**Kick-off: enclosed SCARA dispensing cell**

Contract assemblers who lay adhesive beads by hand want a stand-alone cell that one operator can load. We will build an enclosed workcell with a four-axis SCARA arm, 25 a year. The arm is ours too, because customers want ten years of spares from one source.

**Work.** Five flat parts per load, each 55 x 89 mm with R8 corners. Each gets a 60 mm bead at 50 mm/s from a standard 8 ml luer-lock syringe. A load takes 30 s at most. The operator stands and loads at 850 to 1,000 mm above the floor, through a clear opening of at least 550 x 750 mm. The cell must refuse a load that is missing or turned round. It must purge the needle and find its tip by itself.

**Arm.** Reach 600 mm, 6 kg at the tool at most, needle repeatable to ±0.1 mm.

**Site.** Dry indoor shop. At most 1,400 wide, 1,400 deep and 2,200 mm high over everything, and 550 kg. It is rolled into place by hand, then must stand firm. Operators will lean on the front edge with 500 N. Supply is 230 V single phase, 1,500 W, plus shop air. The customers' service tools need a 120 V NEMA 5-15 outlet, 2 A.

**Safety.** Nobody may reach the moving arm; distances to ISO 13855. Mains gear stays locked away from operators.

**Money.** Factory cost of €32,000 a cell, and no more than €20,000 of tooling for the whole product.

**Who makes it.** We are an ordinary machine builder with sheet-metal, welding, machining, wiring and assembly shops. Our suppliers offer castings of every sort, forgings, mouldings, extrusions, rubber parts, printed parts, circuit boards, coatings and catalogue drives.

---

**Hands and arm in one opening**

The operator reaches in after every load, so guarding sets the layout. An interlocked window that slides up needs twice the opening's height. From a sill at 877 mm, two times 750 gives 2,377 mm, over the 2,200 limit. Sliding down it would fit, but it would stand in front of the electrics and need a lock and a counterweight. I choose a light curtain with 14 mm resolution.

ISO 13855 then asks for 2,000 mm/s times the stopping time, and at least 100 mm. At full shoulder speed, 420°/s or 7.3 rad/s, the arm needs about 0.26 s to brake. With 35 ms for the electronics that is some 590 mm. Past 500 the standard lets me reckon with 1,600 mm/s, but never less than 500 mm, and the cell would still grow to about 1,660 deep. So a safety board holds the head to 250 mm/s. I allow 15 ms for the curtain, 10 for the relay, 10 for the board and 15 for braking: 50 ms, or 100 mm. With the needle at the front edge of a part, the syringe cap is 111 mm behind the beams.

The slow head still makes the cycle. Five beads take 6 s, and about 1.5 m of moves takes another 6 s plus ramps, so roughly 14 s.

The field must have no way round it. The sill's top ends 6 mm below the curtain and the header 1.5 mm above it, and both run 28 mm past the beams.

**What the arm must stop**

I split the reach into 325 and 275 mm. The furthest corner of a part's pocket needs 516. The arm stands at the back on a 178 mm pedestal, which puts the top of the needle's stroke 149 mm above the loaded tray and the bottom 51 below it.

The hard case is an emergency stop at full stretch with 6 kg. I estimate 1 kg for the quill, 6.5 for the forearm and 3.5 for the link. Inertia about the shoulder is 7 x 0.6² + 6.5 x 0.455² + 0.13 = 4.0 kg m². Stopping 250 mm/s in 15 ms is 27.8 rad/s², so 111 N m. A 200 W motor through 80:1 gives 0.64 x 80 x 0.75 = 38 N m rated and 114 peak. That leaves almost nothing for the inertia of the rotor and of the forearm about its own centre, so this stop must be measured. With 6 kg the safety board holds the head to 200 mm/s, which needs 4.0 x 22.2 = 89 N m. The crossed-roller bearing also carries about 76 N m of tilt.

The elbow uses the same motor at 50:1: 24 N m rated, 56 peak, against about 43 for the same stop.

Both joints get strain-wave reducers. A planetary box with 3 arcminutes of play would let the needle wander 0.5 mm at 600.

For lift and roll, the obvious layout is a slide at the tip that carries the roll motor. I use a hollow 20 mm shaft that is both ball screw and spline, with a belt-driven nut for each motion. The two small motors, 1.2 kg together, then sit about 130 mm from the elbow. Out at the quill they would add 0.18 kg m² and raise the stop from 200 mm/s to 93 N m, which leaves less for the rotor.

- **Lift:** 38 to 66 teeth on a 20 mm lead gives 11.5 mm per motor turn and 150 N rated. The 7 kg needs 69 N. The 0.5 N m brake holds about 270 N.
- **Roll:** two belts give 11.4:1 and 3.3 N m rated. A 1.3 kg head, taken at 80 mm off axis, needs 1.3 x 16.7 x 0.08 = 1.7 N m in that stop. With 6 kg there, stopped from 200 mm/s, it is 6 x 13.3 x 0.08 = 6.4, within the peak. At the 9.8 N m peak the second belt pulls 311 N, so it is 15 mm wide where the others are 9.

The roll motor has its own brake, because a quill on a held screw nut can still screw itself down by turning.

**Metal for 25 arms a year**

Base, link and forearm are hollow or ribbed. Milling the base from solid would start with about 22 kg of aluminium, and die-casting tools would swallow the tooling budget. I have all three sand cast in A356 and machine only the mating faces, seats and holes. The forearm is a deep tray. The plate that carries the screw nut reaches back across its rims and closes the front to a box, and two dowels keep that nut in line with the spline nut.

The forearm cover, belt cover and door grips are printed in PA12, for the same reason: no moulds. The motor flange, the spacers and the quill's two pulleys are turned or milled 6061, and the idler wheel is 7075.

**The cabinet**

The frame is 24 lengths of 3 mm S235 box tube, welded. The pedestal stands over a bearer 80 mm deep. Under some 330 N at mid-span that tube sags 0.08 mm, where a 50 mm square one would sag 0.24. The deck is 20 mm aluminium at about 63 kg. In steel of the same thickness it would add 120 kg and take the cell past 550.

Panels and doors are laser-cut, bent where needed and powder coated, so a change costs a new program and no tool. Long blanks leave the laser with square edges that cut hands, so they are brushed before coating. A column door held by its weight alone would come off its pins after a lift of 8.4 mm, and could fall on whoever pulled at its grip. So a washer is screwed onto the end of each one's lower pin, 0.4 mm above the hinge. The sill's two cheeks stand on the deck and carry a leaning operator's load down to it.

Parts lie in a pocketed acetal pallet with its top at 900 mm. Two pins locate it. A third is offset, so a pallet that is turned round rides up into a sensor beam 5 mm above its proper height. A second sensor sees whether a pallet is there. A purge cup, a drop sensor and an optical needle setter stand beside it.

Breakers, filter, contactors and transformer are on a plate behind a wide door with two quarter-turn locks, and a steel wall divides them from the controller bay. The robot controller is a closed unit, but it takes 230 V, so the lower column door in front of it has two such locks as well. A single one would leave the door's other free corner to a 25 N magnet.

The controller could take 1,100 W. With about 160 for the 24 V side and 240 for the outlet that makes 1,500, and leaves nothing for the transformer's losses. So its settings hold it to 1,000, and the sum to 1,400. The outlet has its own transformer and residual-current breaker.

The arm's two 11 mm cables rise through the deck with 90 mm bends. A 30 mm conduit arches from base to forearm, with a free length over each joint. It ends on a plate held by a post on the casting, so every lead is plugged in before the cover goes on, and the cover lifts off over that plate for service.

**Assembly**

The frame is welded, drilled from templates and coated. Electrics go in first, then the deck, pedestal and fixtures. The arm is built on the bench and comes in from the rear. Curtain, header and roof follow. The lower doors go on before the sill and the upper door after it. Lock cams and the screws on the hinge pins follow each door; side and rear panels close the cell.

**Check against the brief**

- **Size:** met. 1,254 wide over screw heads, 1,268 deep from key to mains lead, 1,961 high with beacon.
- **Mass:** 460 kg estimated, met on that figure; to be weighed.
- **Opening and loading height:** met, 637 x 900 clear under the guard bar, and a tray at 900.
- **Reach:** met, 600.
- **6 kg:** the drives carry it, but the shoulder stop has no sure margin from 250 mm/s; to be tested from 200.
- **30 s a load:** about 14 s worked out, 17 with the pocket check, which adds some 0.6 m of moves; to be tested.
- **±0.1 mm:** to be tested.
- **ISO 13855:** to be tested; 111 mm is enough if the cell stops in 50 ms.
- **500 N on the front edge:** to be tested.
- **Wrong or missing load, purging, needle finding:** provided for; to be tested. The two switches see the pallet, not an empty pocket in it, so the head's laser height sensor checks all five before the first bead.
- **Power:** met on the ratings. With the controller held to 1,000 W they add up to 1,400, which leaves 100 for the losses of the transformer and the 24 V supply; the cycle is to be tested with that.
- **Outlet:** met, 120 V 2 A.
- **Locked mains gear:** missed. The wide door and the lower column door have two quarter-turn locks each, but the upper column door has none in front of the outlet's 120 V lead, and a 28 mm gap stays open under the lower one.
- **Rolling and standing:** missed on uneven floors, met on even ones. Four feet wind down past the castors. Each castor is rated at 150 kg and carries about 115 on an even floor. On an uneven one, two diagonal castors can carry nearly everything, up to 230 each. They must be rated at 275 each, half the 550 allowed, and still swivel clear of the feet; if they stand taller, the feet need longer studs. Such a castor has still to be chosen, and its plate, screws and height worked out. It has 97 mm between foot plate and floor, and meets a foot if it swings wider than 65. The model still has the 150 kg ones, and they hold up its release.
- **Cost and tooling:** not costed. Sand castings, printed covers and bent sheet serve both, but parts, labour and patterns must be priced before release.
- **8 ml syringe:** missed as drawn. 34 mm of 16 mm bore and the cone leave 7.3 ml under the cap's plug, so the plug must be shorter or the barrel longer.
- **Ten years of spares:** not shown. The makers of motors, reducers and quill have still to be asked for that term.

Some weak spots stay open. The arm's own joint ranges would let it hit the walls, and only the safety board's zones prevent that; these must be tried against every wall. Shoulder and elbow have no brakes, and need them unless the drives are shown to stop both when the mains fails. The wide door comes off only with the sill unscrewed. Only magnets hold the upper column door; it must get two locks as well. Behind it are 24 V leads and the outlet's lead and closed shell, but with it open a 28 mm gap in front of the waist rail leads down towards the controller's closed case. The lower column door's foot leaves an equal gap in front of the base rail, open from below even when the door is locked. It must be made 93 mm deep like the wide door's, which leaves 7.

design.py (build123d, millimetres) builds the pieces and their assembly, and ends with product, the parts list, where each made piece names the folder of its shop programs. Part 1 of 7:

FILE: design.py
"""Enclosed dispensing cell with a four-axis SCARA of 600 mm reach."""

import math
from functools import cache

from build123d import *


LEFT, RIGHT, FRONT, REAR, DOWN, UP = (-1, 0, 0), (1, 0, 0), (0, -1, 0), (0, 1, 0), (0, 0, -1), (0, 0, 1)
BOTH = (-1, 1)
PITCH = {3: 0.5, 4: 0.7, 5: 0.8, 6: 1, 8: 1.25, 10: 1.5, 24: 3}
CLEAR = {3: 3.4, 4: 4.5, 5: 5.5, 6: 6.6, 8: 9, 10: 11}
SINK = {3: 6.5, 4: 8, 5: 10, 6: 11}  # counterbores for cap screws
CLINCH = {3: (4.2, 6.3, 1.5), 4: (5.4, 7.9, 2), 5: (6.4, 8.7, 2), 6: (8.7, 11, 4)}  # self-clinching nuts: hole, body, height
RIVET_NUT, RIVET_NUT_Z = {5: 7, 6: 9}, (-12, -3)  # blind rivet nuts: hole, and where the thread lies
LEAD_IN = 0.5
FLIP = Rot(180, 0, 0)
HALF_TURN = Rot(0, 0, 180)


def facing(way, points):
    """Places at these points, with their z along way: the side that a screw comes from."""
    return [Location(Plane(p, x_dir=REAR if way[0] else RIGHT, z_dir=way)) for p in points]


def bolt_circle(d, count, z, way=UP, first=0, centre=(0, 0)):
    turns = [math.radians(first + 360 * k / count) for k in range(count)]
    return facing(way, [(centre[0] + d / 2 * math.cos(t), centre[1] + d / 2 * math.sin(t), z) for t in turns])


def polar(radius, angle, centre=(0, 0)):
    return centre[0] + radius * math.cos(math.radians(angle)), centre[1] + radius * math.sin(math.radians(angle))


def on(origin, places):
    return [origin * p for p in places]


def within(origin, places):
    return on(origin.inverse(), places)


def beneath(screws, grip):
    """The places of the nuts on the far side of what these screws pass."""
    return [p * Pos(0, 0, -grip) * FLIP for p in screws]


def pair(x, y, centre=(0, 0)):
    return [(centre[0] + s * x, centre[1] + s * y) for s in BOTH]


def four(x, y, centre=(0, 0)):
    return [(centre[0] + s * x, centre[1] + t * y) for s in BOTH for t in BOTH]


def level(points, z, way=UP):
    return facing(way, [(x, y, z) for x, y in points])


# ---------------------------------------------------------------- frame: welded tube
FRAME_X, FRAME_Y, FRAME_LOW, FRAME_TOP = 622, 520, 112, 1835
TUBE, TUBE_WALL, TUBE_R, DEEP_TUBE, FLAT_TUBE, TUBE_VENT = 50, 3, 4, 80, 40, 5.5
IN_X, IN_Y = FRAME_X - TUBE, FRAME_Y - TUBE
MID_X, MID_Y = FRAME_X - TUBE / 2, FRAME_Y - TUBE / 2
WAIST_Z = 770
BASE_Z, TOP_Z = FRAME_LOW + TUBE / 2, FRAME_TOP - FLAT_TUBE / 2
FLOOR_Z, WAIST_LOW, WAIST_TOP, CEILING = FRAME_LOW + TUBE, WAIST_Z - DEEP_TUBE / 2, WAIST_Z + DEEP_TUBE / 2, FRAME_TOP - FLAT_TUBE
BEARER_Y, BEAM_Y, TIE_X = (-152, 248), (-140, 185), -168
LOWER_MULLION_X, UPPER_MULLION_X = 110, 153
FOOT_X, FOOT_D, FOOT_STUD, FOOT_PLATE, FOOT_EDGE = 541, 100, 24, (128, 185, 15), 28
FOOT_THREAD_Z, FOOT_NUT_H = (57, 128), 12  # a foot winds up 28, which leaves it 18 off the floor when the cell rolls
FEET = four(FOOT_X, MID_Y)  # it stands on these, with its transport castors off the floor
CASTOR_Y, CASTOR_PLATE, CASTOR_PITCH, CASTOR_WHEEL, CASTOR_TRAIL, CASTOR_H = 115, (70, 70, 3), 52, (65, 30), 14, 87
SKIN, DOOR_SKIN = 1.5, 2
PAN_X, PAN_Y = 600, 500
BAY_WALL_X, BAY_WALL_Y, WALL_LAP, WALL_GAP = LOWER_MULLION_X + TUBE / 2, (-512, 517), 4, 2
BAY_WALL_FLANGE, BAY_WALL_PLAY = 20, 0.5

# ---------------------------------------------------------------- posts and panels
SIDE_X = FRAME_X + SKIN
POST_Z, POST_X, POST_BEND_Y, POST_EDGE_Y, POST_BEVEL = (105, 1831), 558, 523, 508, 9
POST_TAB, POST_SCREW_X = (30, 24), 540
POST_TAB_Z = (BASE_Z - 7, WAIST_Z, TOP_Z)
PANEL_Y = POST_EDGE_Y - SKIN
LOWER_PANEL_Z, UPPER_PANEL_Z = (114, 773), (777, 1826)
PANEL_ROW_Y, LOWER_ROW_Z, UPPER_ROW_Z = 240, (746,), (793, 1800)
LOWER_EDGE_Z, UPPER_EDGE_Z = (233, 620), (940, 1305, 1715)
VENT, VENT_PITCH, VENT_COLUMNS = (146, 4), (156, 9.5), 5  # webs between the columns keep the panel flat
LOWER_VENT_Z, UPPER_VENT_Z = 362, 1690
LOWER_HATCH, UPPER_HATCH = (720, 155, 258), (780, 175, 916)  # width, height, middle above the floor
HATCH_LAP = 16
REAR_X, REAR_LIP = POST_X - 2, 20
REAR_SCREW_X = (-440, -150, 150, 440)
WINDOW_X, WINDOW_Z, WINDOW_NOTCH, WINDOW_R, WINDOW_LAP, PANE = (-490, -32), (880, 1672), (-356, 1612), 25, 28, 4
HEADER_Y, HEADER_X = -545, (-REAR_X, 110)
BEACON_AT = (517, -430)

# ---------------------------------------------------------------- doors
DOOR_Y, DOOR_DEPTH, DOOR_CORNER_X, DOOR_CHAMFER, DOOR_ROUND = -620, 72, 520, 34, 12
CLOSING_DEPTH = 93  # the wide door's foot and free edge come to 7 from the frame
PIVOT_X, PIVOT_Y, PIVOT_PIN, PIVOT_HOLE, PIN_PRESS = 532, -590, 8, 8.3, 0.02
WIDE_DOOR_X, COLUMN_X = 105, 112  # the doors' free edges
LOWER_DOOR_Z, UPPER_DOOR_Z = (100, 778), (783, 1835)
LOWER_HINGE_Z, UPPER_HINGE_Z, HINGE_T, HINGE_WASHER = (150, 740), (797, 1801), 8, 1.6
HINGE_EYE, HINGE_ANGLE, HINGE_NECK, DOOR_SWING, DOOR_STOP_R = 9, 30, 40, 105, 22
HINGE_PIN = (18, 5, 8, 12)  # length, thread in its upper end, the thread's length and its hole's depth
LUG_REACH, LUG_TOE = 150, 4  # along the door's face
LOCK_X, LOCK_Z, LOCK_D, LOCK_REACH = (-8, 198), (159, 697), 22, 42  # on the wide door and on the lower column door
CAM_W, CAM_RAMP, CAM_RAMP_ANGLE, CAM_WASHER, BUFFER_SQUEEZE = 26, 1.8, 15, (5.3, 15, 1.2), 0.5
KEEPER, KEEPER_T, KEEPER_Y, KEEPER_HOLE, KEEPER_X, TOP_KEEPER_Z = (80, 24), 3, -596, 15, (20, 170), 1826
GRIP, GRIP_DEPTH, GRIP_SLANT, GRIP_WALL, GRIP_LIP = (40, 212), 30, 22, 3, 9
LOWER_GRIP_Z, UPPER_GRIP_Z = 437, 1314
CONSOLE_X, CONSOLE_Z, CONSOLE, CONSOLE_BORDER, CONSOLE_R, CONSOLE_CUT = 338, 1311, (310, 737), 10, 28, 42
CONSOLE_OPENING = (250, 680)
CONSOLE_HOLES = [*four(137, 104), *four(137, 312), *four(62, 350)]
SCREEN, SCREEN_BODY, SCREEN_GLASS, SCREEN_Y = (228, 374, 12), (190, 330, 45), (199, 354), 141
STOP_Y, BUTTON_Y, PORT_Y, CONTROL_PITCH, CONTROL_HOLE = -147, -233, -306, 83, 22.5
OUTLET_D, OUTLET_L, OUTLET_SCREW_Y, CAP_DROP = 44, 50, 28, 50
LEGEND = (32, 16, 1)
SILL_X, SILL_TOP, SILL_EDGE_Y, SILL_NOSE = (-554, 78), 877, -535, (-590, 781)
SILL_BACK_Y, SILL_FOOT_Y = -420, -396  # sill and header run on 28 past the beams
START_X, START_PITCH, START_HOLE = -242, 282, 30.5
SILL_TAB_X, SILL_TAB_Y, CURTAIN_LEAD_HOLE = UPPER_MULLION_X - TUBE / 2 - 1, -476, 16
CURTAIN, CURTAIN_Z, CURTAIN_CAP, CURTAIN_OFFSET, CURTAIN_BRACKET_T = 36, (915, 1760), 32, 33, 4
CURTAIN_BRACKET_Z, CURTAIN_SCREW_Z, CURTAIN_FIX_Z = (1066, 1520), 28, 15
GUARD_BAR_X, GUARD_BAR, GUARD_BAR_T, GUARD_BLOCK, GUARD_HOLES_X, GUARD_HANGERS_X = (2, 178), 16, 10, 28, (27, 73), (13, 81)
GUARD_BAR_Z = CEILING - SKIN - GUARD_BAR / 2
LAMP_AT, LAMP_SCREW_X, LAMP_CONNECTOR_X, LAMP_CONNECTOR_L = (-128, BEAM_Y[0]), 102, -390, 44
JUNCTION_X, JUNCTION_SCREW_X, GUARD_SWITCH_X, GUARD_SCREW_X = -85, 74, 150, 118
CLIP_REACH = 8  # adhesive cable clips hold their leads so far off the tubes

# ---------------------------------------------------------------- deck and what stands on it
DECK_X, DECK_T = IN_X - 2, 20
DECK_Z = WAIST_TOP + DECK_T
ARM_X, ARM_Y, ARM_Z = -243, 235, 1008
PEDESTAL, PEDESTAL_WALL, PEDESTAL_R, PEDESTAL_T, PEDESTAL_FOOT, PEDESTAL_TOP, PEDESTAL_TOP_Y = 100, 5, 10, 12, (260, 140), (186, 230), 270
GROMMET_AT, GROMMET_D = (ARM_X, 435), 56
PEDESTAL_STOCK = 3  # faced off top and foot after welding
DECK_DOWEL, DECK_DOWEL_HOLE, DECK_DOWEL_SLOT, PEDESTAL_DOWELS, FIXTURE_DOWELS = 8, 8.02, (10, 8.1), pair(112, 0), pair(240, 0)
TRUNKING, SHORT_TRUNKING, LONG_TRUNKING = (25, 20), 200, 500
LEFT_RUN_X, MIDDLE_RUN_X, PURGE_BRANCH_Y, SETTER_BRANCH = -556, -90, 135, ((-90, 150), (-205, -49))  # the leads' ways over the deck
FIXTURE_AT, FIXTURE, FIXTURE_POST = (-226, -250), (540, 160, 12), 38
NEST_X, NEST, NEST_PIN_X, PALLET_X, PALLET = -4, (490, 140, 14), 207, -29, (540, 136, 6)
POCKET, POCKET_PITCH, NEST_PIN, PALLET_PIN_HOLE, PALLET_SLOT, POST_BORE = (56, 90, 3), 76, 8, 8.1, 11, 7
NEST_PIN_COLLAR, NEST_PIN_SEAT = (12, 3), (13, 3.2)  # shut in between fixture plate and nest
NEST_PIN_L, NEST_PIN_NOSE, KEY_PIN_Y, KEY_PIN_HOLE, POCKET_R, FINGER_RELIEF = 38, (3, 8), 40, 10, 7, (18, 4.5)
SETTER_AT, SETTER_POST, SETTER, SETTER_EAR, SHELF = (-153, -85), 71, (120, 16, 67), (17, 8), (137, 70, 5)
PURGE_AT, PURGE, PURGE_T, PURGE_EAR = (-405, -110), (82, 50, 137), 3, 15
SETTER_SPARE, PURGE_SPARE = pair(4, 0, (-28, 17)), pair(0, 4, (-22, 87))  # spare holes for a cable clip
BIN_AT, BIN = (-506, -75), (70, 114)
BIN_SCREW_Y, BIN_EAR, PURGE_CUP = 44, 20, (68, 62, 50, 72)  # the cup's rim, mouth, floor and depth
SWITCH, SWITCH_SCREW_X, SWITCH_GRIP, NEST_SWITCH_AT, NEST_NOTCH = (48, 14, 12), 18, 9, (5, -60), (58, 19)
SWITCH_LENSES = pair(3.5, 0, (0, -3))

# ---------------------------------------------------------------- electrics under the deck
PLATE_X, PLATE, PLATE_T, PLATE_FOOT = -245, (630, 626), 3, 32
RAIL_Y, DUCT_Y, RAIL_L, DUCT = (118, 288, 458), (38, 203, 373, 543), 590, (40, 60)
RAIL_SCREW_PITCH, RISER_X, TRAY_Z, LOW_RUN_Z, WALL_RUN_X = 140, 110, 690, 210, 160
RAIL_SCREW_X = [k * RAIL_SCREW_PITCH for k in range(-2, 3)]
DUCT_SCREW_X = RAIL_SCREW_X[0], RAIL_SCREW_X[-1]
CONSOLE_ENTRY, BOX_ENTRY, ARM_ENTRY = (-430, TRAY_Z), (40, LOW_RUN_Z), (GROMMET_AT[1], TRAY_Z)  # y and z of the ways through the bay wall
WALL_DUCT, RISER_DUCT_Z, SHORT_DUCT, LONG_DUCT, DUCT_CORNER_Y = (60, 40), (245, 655), 150, 560, (-245, -175)
CABLE_TRAY = (240, 64, 12)
ARM_CABLE_R, ARM_CABLE_RISE = 90, 45  # the least bend of the arm's cables, and how far their corner lies over the bay wall's grommet
CONSOLE_RISER, DOOR_LOOM, DOOR_CLAMP_Z = (420, -534), (PIVOT_X - 34, PIVOT_Y + 20), 1040
CONTROLLER_AT, CONTROLLER = (365, -205), (350, 350, 180)
DISPENSER_AT, DISPENSER = (365, 200), (200, 180, 80)
FAN_AT, FAN_D, FAN_PITCH, FAN_SLOT, FAN_SLOT_PITCH = (-300, 330), 116, 105, 6, 9
ISOLATOR_AT, GLAND_AT, REGULATOR_AT, AIR_AT = (-440, 640), (-440, 230), (330, 520), (440, 430)

# ---------------------------------------------------------------- arm: links and pose
INNER_REACH, FORE_REACH = 325, 275
SHOULDER_POSE, ELBOW_POSE = 23.5, -126
SHOULDER_RANGE, ELBOW_RANGE, STROKE, ROLL_RANGE = 132, 150, 200, 360
BASE_H, BASE_CREASE, BASE_FRONT, BASE_REAR, BASE_HALF, BASE_TAPER, BASE_WALL = 205, 158, 72, -145, 70, 4, 8
BASE_FOOT_X, BASE_FOOT_Y, BASE_FOOT_T, BASE_PAD_Y = (-106, 78), 90, 10, 67
BASE_BOLTS, BASE_DOWELS, DOWEL_HOLE, DOWEL_SLOT = four(75, 75, (-13, 0)), pair(0, 78, (-13, 0)), 6.02, (7.5, 6.1)
BASE_DOOR, BASE_DOOR_Z, BASE_PLATE = (80, 130), 100, (112, 166)
BASE_CEILING, BASE_THROAT, BASE_CONDUIT_X = 181, 98, -112
FLANGE_D, FLANGE_T, FLANGE_BOLTS = 130, 14, 119
LINK_Z, LINK_H, LINK_R, LINK_WALL, LINK_PARTING = 216, 55, (60, 52), 6, 49
LINK_BAYS = ((76, 132), (138, 194), (200, 250))
LINK_STOP_R, BASE_STOP_ANGLE, ELBOW_STOP_R, LINK_STOP_ANGLE = 78, 143, 60, 164
FORE_Z = 285
FLOOR, RIM_Z, FORE_WALL, CROSS_WALL, GATE_FLAT_X = (6, 13), 50, 7, 6, -55.2
UNDER_PAD, ROLL_PAD_Z, PAD_Z, POST_TOP_Z = 4, 5, 16, 52
SHROUD_D, SHROUD_Z, ELBOW_STOP_Z = 92, -6, -4
COVER_WALL, SKIRT_H, COVER_CREASE, COVER_H, COVER_SLANT = 3, 55, 188, 203, 45
SKIRT = ((0, -60, 333, 69, 57), (SKIRT_H, -59, 332, 68, 56))  # height, tail, nose, half width, half width at the ends
HOOD = ((52, 330, 50), (86, 320, 50), (120, 289, 43), (154, 238, 34), (COVER_CREASE, 178, 30))  # height, nose, how far it bulges past the sides
CROWN = ((196, 160, 25), (COVER_H, 132, 12))
HOOD_LEDGE, HOOD_DRAFT, CROWN_BEVEL = 3, 2, 36
COVER_SCREW_AT, COVER_CHANNEL = [*pair(0, 49, (-18, 0)), *pair(0, 50, (240, 0))], 12
CHIMNEY, CHIMNEY_Z = (47, 42), 156
USER_PLATE_X, USER_PLATE, USER_OPENING, USER_Z = 38, (152, 68), (138, 46), COVER_H - 2
HARNESS_X, HARNESS_POST, HARNESS_GRIP = 56, (12, 56), 39
HARNESS_WINDOWS = ((30, 58, 112), (40, 26, 169))  # width, height, middle: for the board's pins and for the cables
FORE_CONDUIT_X, CONDUIT_D, CONDUIT_THREAD = -4, 30, 32
AIR_FITTING_AT, SPARE_FITTING_AT, ARM_LAMP_AT, RELEASE_AT = (74, 10), (72, -12), (40, -10), (97, 8)
LOOM_MOUNT_AT, LOOM_MOUNT = (210, 59, 123), 22
LOOM_WAY = ((-6, -2, 350), (-12, 24, 285), (9, 46, 228), (50, 64, 190), (117, 70, 158), (LOOM_MOUNT_AT[0], 69.5, LOOM_MOUNT_AT[2]), (258, 73, 76), (278, 72, 19), (268, 68, -36))
CONDUIT_WAY = (((-98, 4, 430), (-58, 18, 595)), ((40, 31, 460), (148, 20, 494), (255, 10, 461)), ((8, -21, 330),))  # over base, inner link and forearm
ARCH_MIDDLE, LOOM_D, AIR_TUBE_D, TIE_WALL = (60, 80, 430), 10, 4, 1.4
LOOM_OFFSET, AIR_OFFSET = (CONDUIT_D + LOOM_D) / 2 + TIE_WALL, (LOOM_D + AIR_TUBE_D) / 2
BELT_COVER_X, BELT_COVER_HALF, BELT_COVER_Z, BELT_COVER_WALL = 104, 45, (-11.5, -23, -43), 2
BELT_COVER_SCREW_AT, BELT_COVER_FLUTE, BELT_COVER_FLUTES = [(114, 0), *pair(0, 35, (232, 0))], 14, pair(0, 48, (156, 0))

# ---------------------------------------------------------------- arm: drives
# Hat-type strain-wave sets: outside, circular spline, cup, spline height, start of the outer ring, length, flange,
# the flexspline's and the circular spline's bolt circles, their thread, and the two O-rings.
SHOULDER_SET = dict(d=110, spline=85, cup=61, teeth=10, ring=13, length=34, flange=4, outer=101, inner=76, m=4, seals=((64, 2), (80, 2)), ratio=80)
ELBOW_SET = dict(d=90, spline=70, cup=49, teeth=8.5, ring=11.5, length=28.5, flange=3, outer=82, inner=62, m=3, seals=((53, 1.5), (66, 1.5)), ratio=50)
OUTER_BOLTS, INNER_BOLTS, HUB_TOP = 12, 8, 18
# Servo motors: square, length, pilot, bolt circle, shaft, its length, encoder diameter and length, length of a built-in brake.
LARGE_MOTOR = dict(square=60, length=80, pilot=50, bolts=70, shaft=14, out=30, encoder=(52, 25))
SMALL_MOTOR = dict(square=40, length=70, pilot=30, bolts=46, shaft=8, out=40, encoder=(38, 24))
BRAKED_MOTOR = {**SMALL_MOTOR, "out": 25, "brake": 36}
MOTOR_FLANGE, REGISTER, MOTOR_SEAL, MOTOR_SEAL_SEAT = 6, 2, (50, 1.5), (54, 1.2)
LIFT_MOTOR_AT, ROLL_MOTOR_AT, IDLER_AT, QUILL_AT = (130.6, 24), (130, -26), (200, 0), (FORE_REACH, 0)
BELT_PITCH, BELT_W, BELT_T, PITCH_LINE, TOOTH_W, GROOVE_D, GROOVE_DEPTH = 3, 9, 1.2, 0.38, 10, 2, 1.2
WIDE_BELT_W, WIDE_TOOTH_W = 15, 16  # the second roll belt, which pulls 311 N at the roll's peak
QUILL_TEETH, LIFT_TEETH, ROLL_TEETH, WHEEL_TEETH, PINION_TEETH = 66, 38, 18, 62, 20
FIRST_BELT_Z, SECOND_BELT_Z, LIFT_BELT_Z = -1, 26, 41
PULLEY_REGISTER, PULLEY_GRIP, NUT_SLEEVE, NUT_BOLTS = 4, 7, 40, 30
SPLINE_RING, SPLINE_FLANGE, SPLINE_BOLTS, SPLINE_Z = 56, 72, 64, (-41, 22)
SCREW_RING, SCREW_FLANGE, SCREW_BOLTS, SCREW_Z, NUT_FLANGE_T = 62, 78, 70, (47, 95), 6
NUT_PLATE_D, PLATE_THICK = 97, 10
ROLL_PLATE, ROLL_PLATE_T, ROLL_SEAT_Z, ROLL_TAKE_UP, LIFT_TAKE_UP = (86, 42), 7, 11, 2.5, 1.5
ROLL_SEAT, ROLL_SEAT_R = (ROLL_PLATE[0] + 2 * ROLL_TAKE_UP + 1, ROLL_PLATE[1] + 1), 5.5
NUT_POST_R, NUT_DOWEL, NUT_DOWEL_L, NUT_DOWEL_SLOT = 44, 4, 16, (5, 4.02)
NOSE_POSTS, NUT_DOWELS = ([polar(NUT_POST_R, s * a, QUILL_AT) for a in turns for s in BOTH] for turns in ((35, 105), (70,)))
BRIDGE_POSTS = pair(0, 49, (189, 0))  # the nut plate reaches back to these, and closes the tray to a box
NUT_POSTS, BRIDGE_X, BRIDGE_HALF, BRIDGE_WAIST = NOSE_POSTS + BRIDGE_POSTS, (183, 203), 54.5, (226, 36)
LIFT_POSTS, ROLL_POSTS = [(90, 10), (90, 38), (171, 22)], pair(35, 0, ROLL_MOTOR_AT)
BRAKE_D, BRAKE_Z, BRAKE_EAR_X = 38, (15, 29), 27
IDLER_D, IDLER_FLANGE, IDLER_SEAT_Z, IDLER_SCREW_Y, IDLER_TAKE_UP, IDLER_WASHER = 34, (60, 3.5), 14, 24, 2, (5.3, 10, 1)
IDLER_BEARING, IDLER_STEM, IDLER_PAD, IDLER_EAR = (12, 28, 12), 10, 48, 16  # double-row bearing 3001
IDLER_OPENING = (IDLER_D + 1 + 2 * IDLER_TAKE_UP, IDLER_D + 1)
CIRCLIP_T, CIRCLIP_GROOVE, CIRCLIP_LAND = 1.2, (29.4, 1.3), 2.1  # DIN 472, for a bore of 28
WHEEL_RECESS, WHEEL_SHOULDER, KEY_WAY = (40, 5), 15, 6  # room for the housing's foot; the seat of the inner ring; the hole for the pulley's hex key
BRAKE_BOARD, BATTERY_BOARD, BOARD_T, BOARD_EDGE = (40, 80), (60, 44), 1.6, 4.5
CELL_AT, CELL_HOLES, CELL_HOLE = (-26, 4), ((2.75, 6), (49.23, -6)), 2.64  # AA holder, Keystone 2460
SUPPLY_PLUG, BRAKE_PLUG, ROLL_BRAKE_PLUG, RELEASE_PLUG, LAMP_PLUG, BATTERY_PLUG = (0, 24), (8, -2), (8, -10.5), (8, -24), (-8, -24), (0, -14)
QUILL_D, QUILL_BORE, QUILL_L, QUILL_Z, LEAD = 20, 14, 432, -133, 20
COLLAR, TOP_COLLAR_Z = (38, 12), 418
HUB = (40, 38, 50, 6)  # diameter, height, flange, its height
HUB_CUT_Z, HUB_PIN, HUB_PIN_AT = (14, 17), 4, (-22.5, 0)  # the cross cut that frees the clamp, and the pin that clocks the head

# ---------------------------------------------------------------- head
HEAD_X, HEAD_Y, HEAD_T = (-50, 100), 28, 12
BRACKET_T, BRACKET_TOP, BRACKET_W, BRACKET_Z, BRACKET_SCREW_X = 10, 84, 50, (-126, -33, -18, -1), 30
VALVE, VALVE_Z, VALVE_SCREW, NEEDLE_Z = (34, 26), (-119, -82), (11, -105), -153
SYRINGE_AT, SYRINGE_D, SYRINGE_Z, CLIP, CLIP_Z, CLIP_BORE = (2, -78), 19, (-82, -36), (22, 7), -89, 11.5
SYRINGE_WALL, SYRINGE_EARS, SYRINGE_CAP_D, CAP_SEAL, CAP_SEAL_Z = 1.5, (25, 12, 2), 29, (13, 1.5), -41
LUER_COLLAR, LUER_THREAD, LUER_TIP, LUER_MOUTH, LUER_CONE, LUER_SEAT, LUER_PROUD = 10.5, 8, 3.92, 4.31, 7.5, 6.5, 2.1  # luer lock, ISO 80369-7
SENSOR_ARM_X, SENSOR_PLATE_T, SENSOR_BRACKET_T, SENSOR_Z, SENSOR, SENSOR_HALF = 44, 8, 4, (-95, -46), (80, 44, 38), 22
HUB_TIE_AT = (0, -27, 33.5)

# ================================================================ places
ARM = Pos(ARM_X, ARM_Y, ARM_Z) * Rot(0, 0, -90)
LINK = ARM * Rot(0, 0, SHOULDER_POSE) * Pos(0, 0, LINK_Z)
FORE = LINK * Pos(INNER_REACH, 0, FORE_Z - LINK_Z) * Rot(0, 0, ELBOW_POSE)
SPINDLE = FORE * Pos(*QUILL_AT) * Rot(0, 0, 90 - SHOULDER_POSE - ELBOW_POSE)
HEAD = SPINDLE * Pos(0, 0, QUILL_Z)
SHOULDER = Pos(0, 0, BASE_H - REGISTER)  # the reducers' mounting faces, on base and forearm
ELBOW = Pos(0, 0, UNDER_PAD) * FLIP
MOTOR_SEAT = Pos(0, 0, REGISTER - FLANGE_T)  # from that face to the motor's
SHOULDER_SEAT_Z = BASE_H - REGISTER + SHOULDER_SET["length"] - LINK_Z
ELBOW_SEAT_Z = FORE_Z + UNDER_PAD - ELBOW_SET["length"] - LINK_Z
LIFT_MOTOR = Pos(*LIFT_MOTOR_AT, POST_TOP_Z + PLATE_THICK) * FLIP
NUT_PLATE = Pos(0, 0, POST_TOP_Z)
ROLL_MOTOR = Pos(*ROLL_MOTOR_AT, ROLL_SEAT_Z + ROLL_PLATE_T) * FLIP
RISE = SPLINE_Z[0] - (QUILL_Z + HUB[1] + COLLAR[1])  # what is left of the stroke upward
STOP_SLEEVE_TOP = QUILL_Z + TOP_COLLAR_Z - (STROKE - RISE)

UPRIGHT_Z = (FRAME_LOW + FRAME_TOP) / 2
UPRIGHTS = [Pos(-MID_X, MID_Y, UPRIGHT_Z), *[Pos(MID_X, s * MID_Y, UPRIGHT_Z) * HALF_TURN for s in BOTH]]
CURTAIN_UPRIGHT = Pos(-MID_X, -MID_Y, UPRIGHT_Z)
FRONT_RAILS, REAR_RAILS = ([Pos(0, s * MID_Y, z) for z in (BASE_Z, WAIST_Z, TOP_Z)] for s in BOTH)
SIDE_RAILS = [[Pos(-MID_X, 0, z), Pos(MID_X, 0, z) * HALF_TURN] for z in (BASE_Z, WAIST_Z, FRAME_TOP - DEEP_TUBE / 2)]
FLOOR_BEARER, BEARERS, BEAMS = Pos(0, 0, BASE_Z), [Pos(0, y, WAIST_Z) for y in BEARER_Y], [Pos(0, y, TOP_Z) for y in BEAM_Y]
ROOF_TIE = Pos(TIE_X, sum(BEAM_Y) / 2, TOP_Z)
LOWER_MULLION = Pos(LOWER_MULLION_X, -MID_Y, (FLOOR_Z + WAIST_LOW) / 2)
UPPER_MULLION = Pos(UPPER_MULLION_X, -MID_Y, (WAIST_TOP + CEILING) / 2)
FLOOR_PAN, DECK, ROOF = Pos(0, 0, FLOOR_Z), Pos(0, 0, WAIST_TOP), Pos(0, 0, FRAME_TOP)
FOOT_PLATES = [Pos(x, y, FRAME_LOW) * (HALF_TURN if y > 0 else Rot()) for x, y in FEET]
CASTORS = on(Pos(0, 0, -FOOT_PLATE[2]), [p * Pos(0, CASTOR_Y) for p in FOOT_PLATES])
COLUMN_WALL = Location(Plane.XZ.shift_origin(((UPPER_MULLION_X + MID_X) / 2, 0, (WAIST_TOP + CEILING) / 2)).offset(FRAME_Y))
BAY_WALL = Location(Plane.YZ.offset(BAY_WALL_X))  # its x to the rear, its y up
WALL_ENTRIES = [*facing(LEFT, [(BAY_WALL_X, *CONSOLE_ENTRY)]), *facing(RIGHT, [(BAY_WALL_X + SKIN, *at) for at in (BOX_ENTRY, ARM_ENTRY)])]
CABLE_TRAYS = [Pos(BAY_WALL_X + SKIN, CONSOLE_ENTRY[0], TRAY_Z - 32), Pos(BAY_WALL_X, ARM_ENTRY[0], TRAY_Z - 32) * HALF_TURN]
LEFT_POSTS, RIGHT_POSTS = ([turn * Pos(s * FRAME_X, -FRAME_Y, POST_Z[0]) for turn in (Rot(), HALF_TURN)] for s in BOTH)


def side_wall(z, inset=0.0, thick=SKIN):
    """Left and right place of a flat piece on the side, its x to the front and its y up."""
    return [Location(Plane((x, 0, z), x_dir=FRONT, z_dir=LEFT)) for x in (inset - FRAME_X, FRAME_X + thick - inset)]


LOWER_PANELS, UPPER_PANELS = side_wall(LOWER_PANEL_Z[0]), side_wall(UPPER_PANEL_Z[0])
LOWER_HATCHES, UPPER_HATCHES = (side_wall(h[2], DOOR_SKIN, DOOR_SKIN) for h in (LOWER_HATCH, UPPER_HATCH))
REAR_LOWER, REAR_UPPER = Pos(0, FRAME_Y, LOWER_PANEL_Z[0]), Pos(0, FRAME_Y, UPPER_PANEL_Z[0])
WINDOW = Location(Plane((WINDOW_X[1], FRAME_Y, WINDOW_Z[0]), x_dir=RIGHT, z_dir=FRONT))
HEADER, SILL = Pos(0, -FRAME_Y, CEILING), Pos(START_X, 0, DECK_Z)
WIDE_DOOR, LOWER_DOOR, UPPER_DOOR = Pos(-PIVOT_X, PIVOT_Y, LOWER_DOOR_Z[0]), Pos(PIVOT_X, PIVOT_Y, LOWER_DOOR_Z[0]), Pos(PIVOT_X, PIVOT_Y, UPPER_DOOR_Z[0])
HINGES = [Pos(s * PIVOT_X, PIVOT_Y, z) for s, heights in ((-1, LOWER_HINGE_Z), (1, LOWER_HINGE_Z), (1, UPPER_HINGE_Z)) for z in heights]
HINGE_ARMS = [p * (Pos(0, 0, HINGE_T) * Rot(0, 180, 0) if p.position.X < 0 else Rot()) for p in HINGES]
HINGE_LUGS = on(Pos(0, 0, HINGE_T + HINGE_WASHER), HINGE_ARMS)
RETAINED_PINS = on(Pos(0, 0, HINGE_PIN[0]), HINGES[2::2])  # the ends of the column doors' lower pins
DOOR_STOP_AT = polar(DOOR_STOP_R, 180 - HINGE_ANGLE)
DOOR_STOPS = [p * Pos(DOOR_STOP_AT[0] * math.copysign(1, p.position.X), DOOR_STOP_AT[1]) for p in HINGES]
KEEPERS = [Pos(KEEPER_X[0], -FRAME_Y, LOCK_Z[0] - LOCK_REACH), *[Pos(x, -FRAME_Y, LOCK_Z[1] + LOCK_REACH) * Rot(0, 180, 0) for x in KEEPER_X],
           *[Pos(KEEPER_X[1], -FRAME_Y, z) for z in (UPPER_HINGE_Z[0], LOCK_Z[0] - LOCK_REACH)], Pos(KEEPER_X[1], -FRAME_Y, TOP_KEEPER_Z) * Rot(0, 180, 0)]
BUFFERS = [p * facing(FRONT, [(0, KEEPER_Y + FRAME_Y, KEEPER_HOLE)])[0] for p in KEEPERS]
LOCKS = [p * Rot(0, 0, turn) for p, turn in zip(facing(FRONT, [(x, DOOR_Y, z) for x in LOCK_X for z in LOCK_Z]), (180, 0, 180, 0))]
CAM_Z = DOOR_Y - KEEPER_Y - KEEPER_T  # the cam's front face, behind the keeper's lip
GRIPS = [Pos(COLUMN_X, DOOR_Y, z) for z in (LOWER_GRIP_Z, UPPER_GRIP_Z)]
CONSOLE_BACK = facing(FRONT, [(CONSOLE_X, DOOR_Y, CONSOLE_Z)])[0]
CONSOLE_FACE = CONSOLE_BACK * Pos(0, 0, 2 * DOOR_SKIN)
STOP_AT, KEY_AT, OUTLET_AT = (0, STOP_Y), (CONTROL_PITCH, BUTTON_Y), (CONTROL_PITCH, PORT_Y)
BUTTONS_AT, PORTS_AT = ([(x, y) for x in (-CONTROL_PITCH, 0)] for y in (BUTTON_Y, PORT_Y))
LEGENDS_AT = [*[(x, y + 25) for x, y in BUTTONS_AT], *[(x, y + 30) for x, y in (*PORTS_AT, KEY_AT)], (CONTROL_PITCH, PORT_Y + 42), (CONTROL_PITCH + 33, BUTTON_Y + 6)]
SILL_SLOPE = Vector(0, SILL_EDGE_Y - SILL_NOSE[0], SILL_TOP - SILL_NOSE[1])
STARTS = facing(tuple(Vector(RIGHT).cross(SILL_SLOPE).normalized()), [Vector(START_X + s * START_PITCH / 2, *SILL_NOSE) + SILL_SLOPE / 2 for s in BOTH])
CHEEKS = [Location(Plane.YZ.shift_origin((0, 0, DECK_Z)).offset(x)) for x in (SILL_X[0] + 2, SILL_X[1] - 2 - SKIN)]
CURTAIN_X = (CURTAIN / 2 + 1 - IN_X, UPPER_MULLION_X - CURTAIN_OFFSET)
BEAMS_Y = CURTAIN_BRACKET_T - IN_Y + CURTAIN / 2
CURTAIN_LEADS = [(x - 8, BEAMS_Y) for x in CURTAIN_X]  # where they leave the lower caps
CURTAINS = [Pos(x, CURTAIN_BRACKET_T - IN_Y, CURTAIN_Z[0]) for x in CURTAIN_X]
CURTAIN_BRACKETS = [p for z in CURTAIN_BRACKET_Z for p in (Location(Plane((CURTAIN_X[0], -IN_Y, z), x_dir=LEFT, z_dir=REAR)),
                                                          Location(Plane((CURTAIN_X[1], CURTAIN_BRACKET_T - IN_Y, z), x_dir=RIGHT, z_dir=FRONT)))]
GUARD = facing(FRONT, [(UPPER_MULLION_X, -FRAME_Y, GUARD_BAR_Z)])[0]
PEDESTAL_AT = Pos(ARM_X, BEARER_Y[1], DECK_Z)
PEDESTAL_HEAD = Pos(ARM_X, PEDESTAL_TOP_Y, ARM_Z - PEDESTAL_T)
FIXTURE_PLATE = Pos(*FIXTURE_AT, DECK_Z + FIXTURE_POST)
NEST_PLACE = FIXTURE_PLATE * Pos(NEST_X, 0, FIXTURE[2])
PALLET_PLACE = FIXTURE_PLATE * Pos(PALLET_X, 0, FIXTURE[2] + NEST[2])
NEST_PINS_AT = [*pair(-NEST_PIN_X, 0), (NEST_PIN_X, KEY_PIN_Y)]  # the third lifts a pallet that is turned round into the second switch's beam
NEST_PINS = on(NEST_PLACE, level(NEST_PINS_AT, -FIXTURE[2]))
PALLET_PINS = [(x + NEST_X - PALLET_X, y) for x, y in NEST_PINS_AT]
POCKETS_AT = [(NEST_X - PALLET_X + k * POCKET_PITCH, 0) for k in range(-2, 3)]
RELIEFS_AT = [at for centre in POCKETS_AT for at in pair(0, POCKET[1] / 2, centre)]
DECK_DOWELS = [*on(PEDESTAL_AT, level(PEDESTAL_DOWELS, -PEDESTAL_T)), *on(Pos(*FIXTURE_AT, DECK_Z), level(FIXTURE_DOWELS, -10))]
SETTER_STAND = Pos(*SETTER_AT, DECK_Z + SETTER_POST)
SETTER_SHELF = SETTER_STAND * Pos((SHELF[0] - SETTER[0]) / 2, 0, SETTER[2])
NEEDLE_SETTER = SETTER_SHELF * Pos(-2, -22, 0)
PURGE_STAND, PURGE_BIN = Pos(*PURGE_AT, DECK_Z), Pos(*BIN_AT, DECK_Z)
BARRIER = PURGE_STAND * Pos(-5, 16, PURGE[2] - PURGE_T)
# The first switch looks up at the seated pallet; the second looks 5 over it, and sees one that rides on a pin.
PART_SWITCHES = [FIXTURE_PLATE * Pos(*NEST_SWITCH_AT, FIXTURE[2]), SETTER_STAND * facing(FRONT, [(5, -SETTER[1] / 2, SWITCH[1] / 2)])[0]]
PANEL = facing(FRONT, [(PLATE_X, BEARER_Y[0] - TUBE / 2 - PLATE_T, FLOOR_Z + DOOR_SKIN)])[0]
CONTROLLER_PLACE, DISPENSER_PLACE = (Pos(*at, FLOOR_Z + DOOR_SKIN) for at in (CONTROLLER_AT, DISPENSER_AT))


def behind(at, y=SKIN, way=REAR):
    """A place on the lower rear panel."""
    return facing(way, [(at[0], FRAME_Y + y, at[1])])[0]


FAN, ISOLATOR, GLAND, REGULATOR, AIR_INLET = behind(FAN_AT, 0, FRONT), *map(behind, (ISOLATOR_AT, GLAND_AT, REGULATOR_AT, AIR_AT))
GUARD_MAGNET = facing(FRONT, [(GUARD_SWITCH_X + 76, FRAME_Y, 1765)])[0]
BASE_PLATE_AT = Location(Plane((BASE_REAR, 0, BASE_DOOR_Z), x_dir=FRONT, z_dir=LEFT))
FLOOR_STUDS = level([(60, -330), *pair(500, 0, (0, -430)), (-380, 400)], FLOOR_Z + DOOR_SKIN)  # welded on and masked for coating; one lead to a stud
SIDE_STUDS = [facing((-s, 0, 0), [(s * x, y, 290)])[0] for x, y in ((FRAME_X, 420), (FRAME_X - DOOR_SKIN, 260)) for s in BOTH]  # inside the lower panels and their hatches
SIDE_FLOOR_STUDS = level([(s * 545, y) for y in (340, 180) for s in BOTH], FLOOR_Z + DOOR_SKIN)
EARTH_STUDS = [*facing(REAR, [(x, DOOR_Y + DOOR_SKIN, z) for x, z in ((-470, 260), (470, 260), (480, 880))]), behind((-380, 230), 0, FRONT),
               ARM * BASE_PLATE_AT * Pos(-26, -2) * FLIP, *FLOOR_STUDS, CONSOLE_FACE * Pos(CONTROL_PITCH, STOP_Y, -DOOR_SKIN) * FLIP, *SIDE_STUDS, *SIDE_FLOOR_STUDS]
BASE_PLUGS, PLUG_THREADS = level(pair(20, 0, (0, -36)), DOOR_SKIN), (25, 20)  # power and signals: neither plug enters the other socket
BASE_AIR = Pos(26, -2, DOOR_SKIN)
BATTERY_PLACE = BASE_PLATE_AT * Pos(0, 36, -8) * FLIP
BRAKE_BOARD_PLACE = facing(RIGHT, [(HARNESS_X + HARNESS_POST[0] / 2, 0, HARNESS_WINDOWS[0][2])])[0]
USER_PLATE_AT = Pos(USER_PLATE_X, 0, USER_Z - DOOR_SKIN)
VALVE_FACE = facing(FRONT, [(0, -HEAD_Y, 0)])[0]  # on the head: x right, y up, z to the front
NEEDLE_Y = -HEAD_Y - BRACKET_T - VALVE[1] / 2
SENSOR_X = SENSOR_ARM_X + 2 * SENSOR_PLATE_T
SENSOR_AT = Pos(SENSOR_X + 8 + SENSOR[0] / 2, 0, SENSOR_Z[1] - SENSOR_BRACKET_T)


def hatch_holes(width, height, middle):
    rows = [(x, middle + s * (height + HATCH_LAP) / 2) for x in (-255, -85, 85, 255) for s in BOTH]
    return rows + four((width + HATCH_LAP) / 2, height * 0.28, (0, middle))


def side_screws(points):
    return [p for s in BOTH for p in facing((s, 0, 0), [(s * SIDE_X, y, z) for y, z in points])]


def board_holes(size):
    return four(size[0] / 2 - BOARD_EDGE, size[1] / 2 - BOARD_EDGE)


# ---------------------------------------------------------------- screws: each place is the face that the head bears on
LOWER_SIDE_SCREWS, UPPER_SIDE_SCREWS = (side_screws([(s * y, z) for y, heights in ((PANEL_ROW_Y, rows), (MID_Y, edges)) for z in heights for s in BOTH])
                                        for rows, edges in ((LOWER_ROW_Z, LOWER_EDGE_Z), (UPPER_ROW_Z, UPPER_EDGE_Z)))
LOWER_HATCH_SCREWS, UPPER_HATCH_SCREWS = side_screws(hatch_holes(*LOWER_HATCH)), side_screws(hatch_holes(*UPPER_HATCH))
POST_SCREWS = [p for s in BOTH for p in facing((0, s, 0), [(t * POST_SCREW_X, s * (FRAME_Y + SKIN), z) for t in BOTH for z in POST_TAB_Z])]
REAR_LOWER_SCREWS, REAR_UPPER_SCREWS = (facing(REAR, [(x, FRAME_Y + SKIN, z) for z in rows for x in REAR_SCREW_X]) for rows in ((BASE_Z, LOWER_ROW_Z[0]), (UPPER_ROW_Z[0], TOP_Z)))
WINDOW_HOLES = [*[(x, z) for x in (WINDOW_X[0] - WINDOW_LAP / 2, WINDOW_X[1] + WINDOW_LAP / 2) for z in (920, 1250, 1580)],
                (-260, WINDOW_Z[0] - WINDOW_LAP / 2), (-420, WINDOW_NOTCH[1] + WINDOW_LAP / 2), *pair(115, 0, (-185, WINDOW_Z[1] + WINDOW_LAP / 2))]
WINDOW_SCREWS = facing(REAR, [(x, FRAME_Y + SKIN, z) for x, z in WINDOW_HOLES])
ROOF_SCREWS = level([*four(MID_X, 300), *four(300, MID_Y)], FRAME_TOP + SKIN)
CASTOR_HOLES = four(CASTOR_PITCH / 2, CASTOR_PITCH / 2)
CASTOR_SCREWS = [p * hole for p in CASTORS for hole in level(CASTOR_HOLES, -CASTOR_PLATE[2], DOWN)]
HEADER_SCREWS = level([(x, -MID_Y) for x in (-480, -230, 20)], CEILING - SKIN, DOWN)
DECK_SCREWS = level([*[(s * 500, y) for y in (*BEARER_Y, MID_Y) for s in BOTH], (-500, -MID_Y), (40, -MID_Y)], DECK_Z - 7)
SILL_SCREWS = level([(START_X + x, SILL_FOOT_Y - 10) for x in (-270, 0, 270)], DECK_Z + SKIN)
CONSOLE_SCREWS = on(CONSOLE_FACE, level(CONSOLE_HOLES, 0))
SCREEN_SCREWS = on(CONSOLE_FACE, level(four(105, 150, (0, SCREEN_Y)), -DOOR_SKIN, DOWN))
OUTLET_SCREWS = on(CONSOLE_FACE, level(pair(0, OUTLET_SCREW_Y, OUTLET_AT), 2))
GRIP_HOLES = facing(LEFT, [(0, GRIP_DEPTH + 12, s * 70) for s in BOTH])
GRIP_SCREWS = [p * hole for p in GRIPS for hole in GRIP_HOLES]
CURTAIN_SCREWS = facing(FRONT, [(x, -IN_Y, z + s * CURTAIN_SCREW_Z) for x in CURTAIN_X for z in CURTAIN_BRACKET_Z for s in BOTH])
CURTAIN_FIX_SCREWS = facing(REAR, [(x, CURTAIN_BRACKET_T - IN_Y, z + s * CURTAIN_FIX_Z) for x in (CURTAIN_X[0] - CURTAIN_OFFSET, UPPER_MULLION_X) for z in CURTAIN_BRACKET_Z for s in BOTH])
GUARD_SCREWS = on(GUARD, level(pair(12, 0), GUARD_BAR_T))
GUARD_HANGERS = level([(x, -FRAME_Y - GUARD_BAR_T / 2) for x in GUARD_HANGERS_X], GUARD_BAR_Z - GUARD_BAR / 2, DOWN)
CEILING_SCREWS = level([*pair(LAMP_SCREW_X, 0, LAMP_AT), *pair(JUNCTION_SCREW_X, 0, (JUNCTION_X, MID_Y)), *pair(GUARD_SCREW_X, 0, (GUARD_SWITCH_X, MID_Y))], CEILING - 4, DOWN)
PEDESTAL_SCREWS = on(PEDESTAL_AT, level(four(112, 52), PEDESTAL_T))
FIXTURE_SCREWS = on(FIXTURE_PLATE, level(four(230, 55), FIXTURE[2] - 7))
NEST_SCREWS = on(NEST_PLACE, level(four(180, 55), NEST[2] - 6))
SETTER_SCREWS = on(SETTER_STAND, level(pair((SETTER[0] + SETTER_EAR[0]) / 2, 0), SETTER_EAR[1]))
SHELF_SCREWS = on(SETTER_STAND, level(pair(SETTER[0] / 2 - 8, 0), SETTER[2] + SHELF[2]))
NEEDLE_SETTER_SCREWS = on(NEEDLE_SETTER, level(pair(30, 0), SHELF[2]))
BARRIER_SCREWS = on(BARRIER, level(pair(0, 5), PURGE_T))
STAND_SCREWS = [*on(PURGE_STAND, level(pair(25, 0, (0, -18)), PURGE_T)), *on(PURGE_BIN, level(pair(0, BIN_SCREW_Y), PURGE_T))]
SWITCH_SCREWS = [p * hole for p in PART_SWITCHES for hole in level(pair(SWITCH_SCREW_X, 0), SWITCH_GRIP)]
PANEL_TOP_SCREWS = on(PANEL, level(pair(260, 0, (0, WAIST_Z - FLOOR_Z - DOOR_SKIN)), 0))
PANEL_FOOT_SCREWS = level(pair(260, 0, (PLATE_X, BEARER_Y[0] - 8)), FLOOR_Z + DOOR_SKIN + PLATE_T)
RAIL_SCREWS = on(PANEL, level([(x, y) for y in RAIL_Y for x in RAIL_SCREW_X], 1))
DUCT_SCREWS = on(PANEL, level([(x, y) for y in DUCT_Y for x in DUCT_SCREW_X], 2))
BOX_SCREWS = [*on(CONTROLLER_PLACE, level(four(CONTROLLER[0] / 2 + 10, 140), PLATE_T)), *on(DISPENSER_PLACE, level(four(DISPENSER[0] / 2 + 10, 60), PLATE_T))]
FLOOR_NUTS = level([tuple(p.position)[:2] for p in PANEL_FOOT_SCREWS + BOX_SCREWS], FLOOR_Z, DOWN)
FAN_SCREWS = on(FAN, level(four(FAN_PITCH / 2, FAN_PITCH / 2), -SKIN, DOWN))
REGULATOR_SCREWS = on(REGULATOR, level(pair(14, 0), -SKIN, DOWN))
GUARD_MAGNET_SCREWS = on(GUARD_MAGNET, level(pair(18, 0), -SKIN, DOWN))

FRAME_NUTS = [(LOWER_SIDE_SCREWS + UPPER_SIDE_SCREWS + POST_SCREWS + REAR_LOWER_SCREWS + REAR_UPPER_SCREWS + ROOF_SCREWS + HEADER_SCREWS, 6, SKIN),
              (DECK_SCREWS, 6, DECK_T - 7), (CURTAIN_FIX_SCREWS, 5, CURTAIN_BRACKET_T), (GUARD_SCREWS, 5, GUARD_BAR_T), (CEILING_SCREWS, 5, 4), (PANEL_TOP_SCREWS, 5, PLATE_T)]

# on the base
FOOT_BOLTS = level(BASE_BOLTS, BASE_FOOT_T + 1.6)
FLANGE_SCREWS = bolt_circle(FLANGE_BOLTS, 8, BASE_H - 5, first=22.5)
BASE_STOPS = level([polar(LINK_STOP_R, s * BASE_STOP_ANGLE) for s in BOTH], BASE_H)
BASE_PLATE_SCREWS = on(BASE_PLATE_AT, level(four(48, 74), DOOR_SKIN))
BATTERY_SCREWS = on(BATTERY_PLACE, level(board_holes(BATTERY_BOARD), BOARD_T))
# on a reducer's mounting face
LARGE_MOTOR_SCREWS = on(MOTOR_SEAT, bolt_circle(LARGE_MOTOR["bolts"], 4, -MOTOR_FLANGE, DOWN, 45))
SHOULDER_SPLINE_SCREWS, ELBOW_SPLINE_SCREWS = (bolt_circle(s["inner"], INNER_BOLTS, -7, DOWN, 22.5) for s in (SHOULDER_SET, ELBOW_SET))
# on the inner link
SHOULDER_SCREWS = bolt_circle(SHOULDER_SET["outer"], OUTER_BOLTS, SHOULDER_SEAT_Z + 15)
ELBOW_SCREWS = bolt_circle(ELBOW_SET["outer"], OUTER_BOLTS, ELBOW_SEAT_Z - 19, DOWN, centre=(INNER_REACH, 0))
CAP_SCREWS = bolt_circle(SHOULDER_SET["outer"], 4, LINK_H + SKIN, first=15)
LINK_LUG = level([(LINK_STOP_R, 0)], 0, DOWN)
LINK_STOPS = level([polar(ELBOW_STOP_R, s * LINK_STOP_ANGLE, (INNER_REACH, 0)) for s in BOTH], LINK_H)
# on the forearm
FORE_LUG = level([(ELBOW_STOP_R, 0)], ELBOW_STOP_Z, DOWN)
SPLINE_SCREWS = bolt_circle(SPLINE_BOLTS, 6, UNDER_PAD - NUT_FLANGE_T, DOWN, 30, QUILL_AT)
SCREW_NUT_SCREWS = bolt_circle(SCREW_BOLTS, 6, POST_TOP_Z + PLATE_THICK + NUT_FLANGE_T, centre=QUILL_AT)
NUT_PLATE_SCREWS, LIFT_PLATE_SCREWS = (level(posts, POST_TOP_Z + PLATE_THICK) for posts in (NUT_POSTS, LIFT_POSTS))
ROLL_PLATE_SCREWS = level(ROLL_POSTS, ROLL_SEAT_Z + ROLL_PLATE_T)
SMALL_MOTOR_SCREWS = bolt_circle(SMALL_MOTOR["bolts"], 2, -MOTOR_FLANGE, DOWN, 45)
BRAKE_SCREWS = level(pair(BRAKE_EAR_X, 0, LIFT_MOTOR_AT), BRAKE_Z[1] - 4, DOWN)
IDLER_EARS, IDLER_TOP = pair(0, IDLER_SCREW_Y, IDLER_AT), IDLER_SEAT_Z + IDLER_FLANGE[1]
IDLER_SCREWS = level(IDLER_EARS, IDLER_TOP + IDLER_WASHER[2])
HARNESS_FEET = pair(0, 20, (HARNESS_X, 0))
HARNESS_FOOT_SCREWS, HARNESS_TOP_SCREWS = level(HARNESS_FEET, POST_TOP_Z - HARNESS_GRIP, DOWN), level(pair(0, 16, (HARNESS_X, 0)), USER_Z)
BRAKE_BOARD_SCREWS = on(BRAKE_BOARD_PLACE, level(board_holes(BRAKE_BOARD), BOARD_T))
COVER_SCREWS = level(COVER_SCREW_AT, SKIRT_H)
USER_SCREWS = level(four(62, 28, (USER_PLATE_X, 0)), COVER_H)
BELT_COVER_SCREWS = level(BELT_COVER_SCREW_AT, UNDER_PAD - 5, DOWN)
PULLEY_SCREWS = bolt_circle(NUT_BOLTS, 4, PULLEY_REGISTER + PULLEY_GRIP, first=45)
SLEEVE_SET_SCREW = facing(LEFT, [(-19, 0, 3.2)])[0]
ROLL_PULLEY = Pos(0, 0, SPLINE_Z[1] - PULLEY_REGISTER)
LIFT_PULLEY = Pos(*QUILL_AT, SCREW_Z[0] + PULLEY_REGISTER) * FLIP
# on the head
HUB_SCREWS = bolt_circle(NUT_BOLTS, 4, 5 - HEAD_T, DOWN, 45)
COLLARS = [Pos(0, 0, HUB[1]), Pos(0, 0, TOP_COLLAR_Z)]
COLLAR_SCREW, HUB_CLAMP_SCREW = facing(FRONT, [(14.5, -4, COLLAR[1] / 2), (15, -4, 26)])
HUB_SET_SCREW = facing(LEFT, [(-QUILL_D / 2 + 1 - 10, 0, 15)])[0]
BRACKET_SCREWS = on(VALVE_FACE, level(pair(BRACKET_SCREW_X, 0, (0, -HEAD_T / 2 - 1)), BRACKET_T))
VALVE_SCREWS = on(VALVE_FACE, level(pair(VALVE_SCREW[0], 0, (0, VALVE_SCREW[1])), BRACKET_T + VALVE[1]))
CLIP_SCREWS = on(VALVE_FACE, level(pair(13, 0, (0, CLIP_Z)), BRACKET_T + VALVE[1] + CLIP[0]))
SENSOR_ARM_SCREWS = level(pair(0, 14, (SENSOR_ARM_X + SENSOR_PLATE_T / 2, 0)), 0)
SLIDE_SCREWS = facing(LEFT, [(SENSOR_ARM_X, s * 12, -84) for s in BOTH])
SENSOR_BRACKET_SCREWS = facing(RIGHT, [(SENSOR_X + SENSOR_BRACKET_T, s * 12, -72) for s in BOTH])
SENSOR_SCREWS = on(SENSOR_AT, level(pair(22, 12), SENSOR_BRACKET_T))


# ================================================================ features that many pieces share
def block(x, y, z, mode=Mode.ADD):
    """A box between two limits on each axis."""
    with Locations((sum(x) / 2, sum(y) / 2, sum(z) / 2)):
        Box(abs(x[1] - x[0]), abs(y[1] - y[0]), abs(z[1] - z[0]), mode=mode)


def span(size, middle=0):
    return middle - size / 2, middle + size / 2


def rod(d, z0, z1, at=((0, 0),), mode=Mode.ADD):
    with Locations(*level(at, (z0 + z1) / 2)):
        Cylinder(d / 2, abs(z1 - z0), mode=mode)
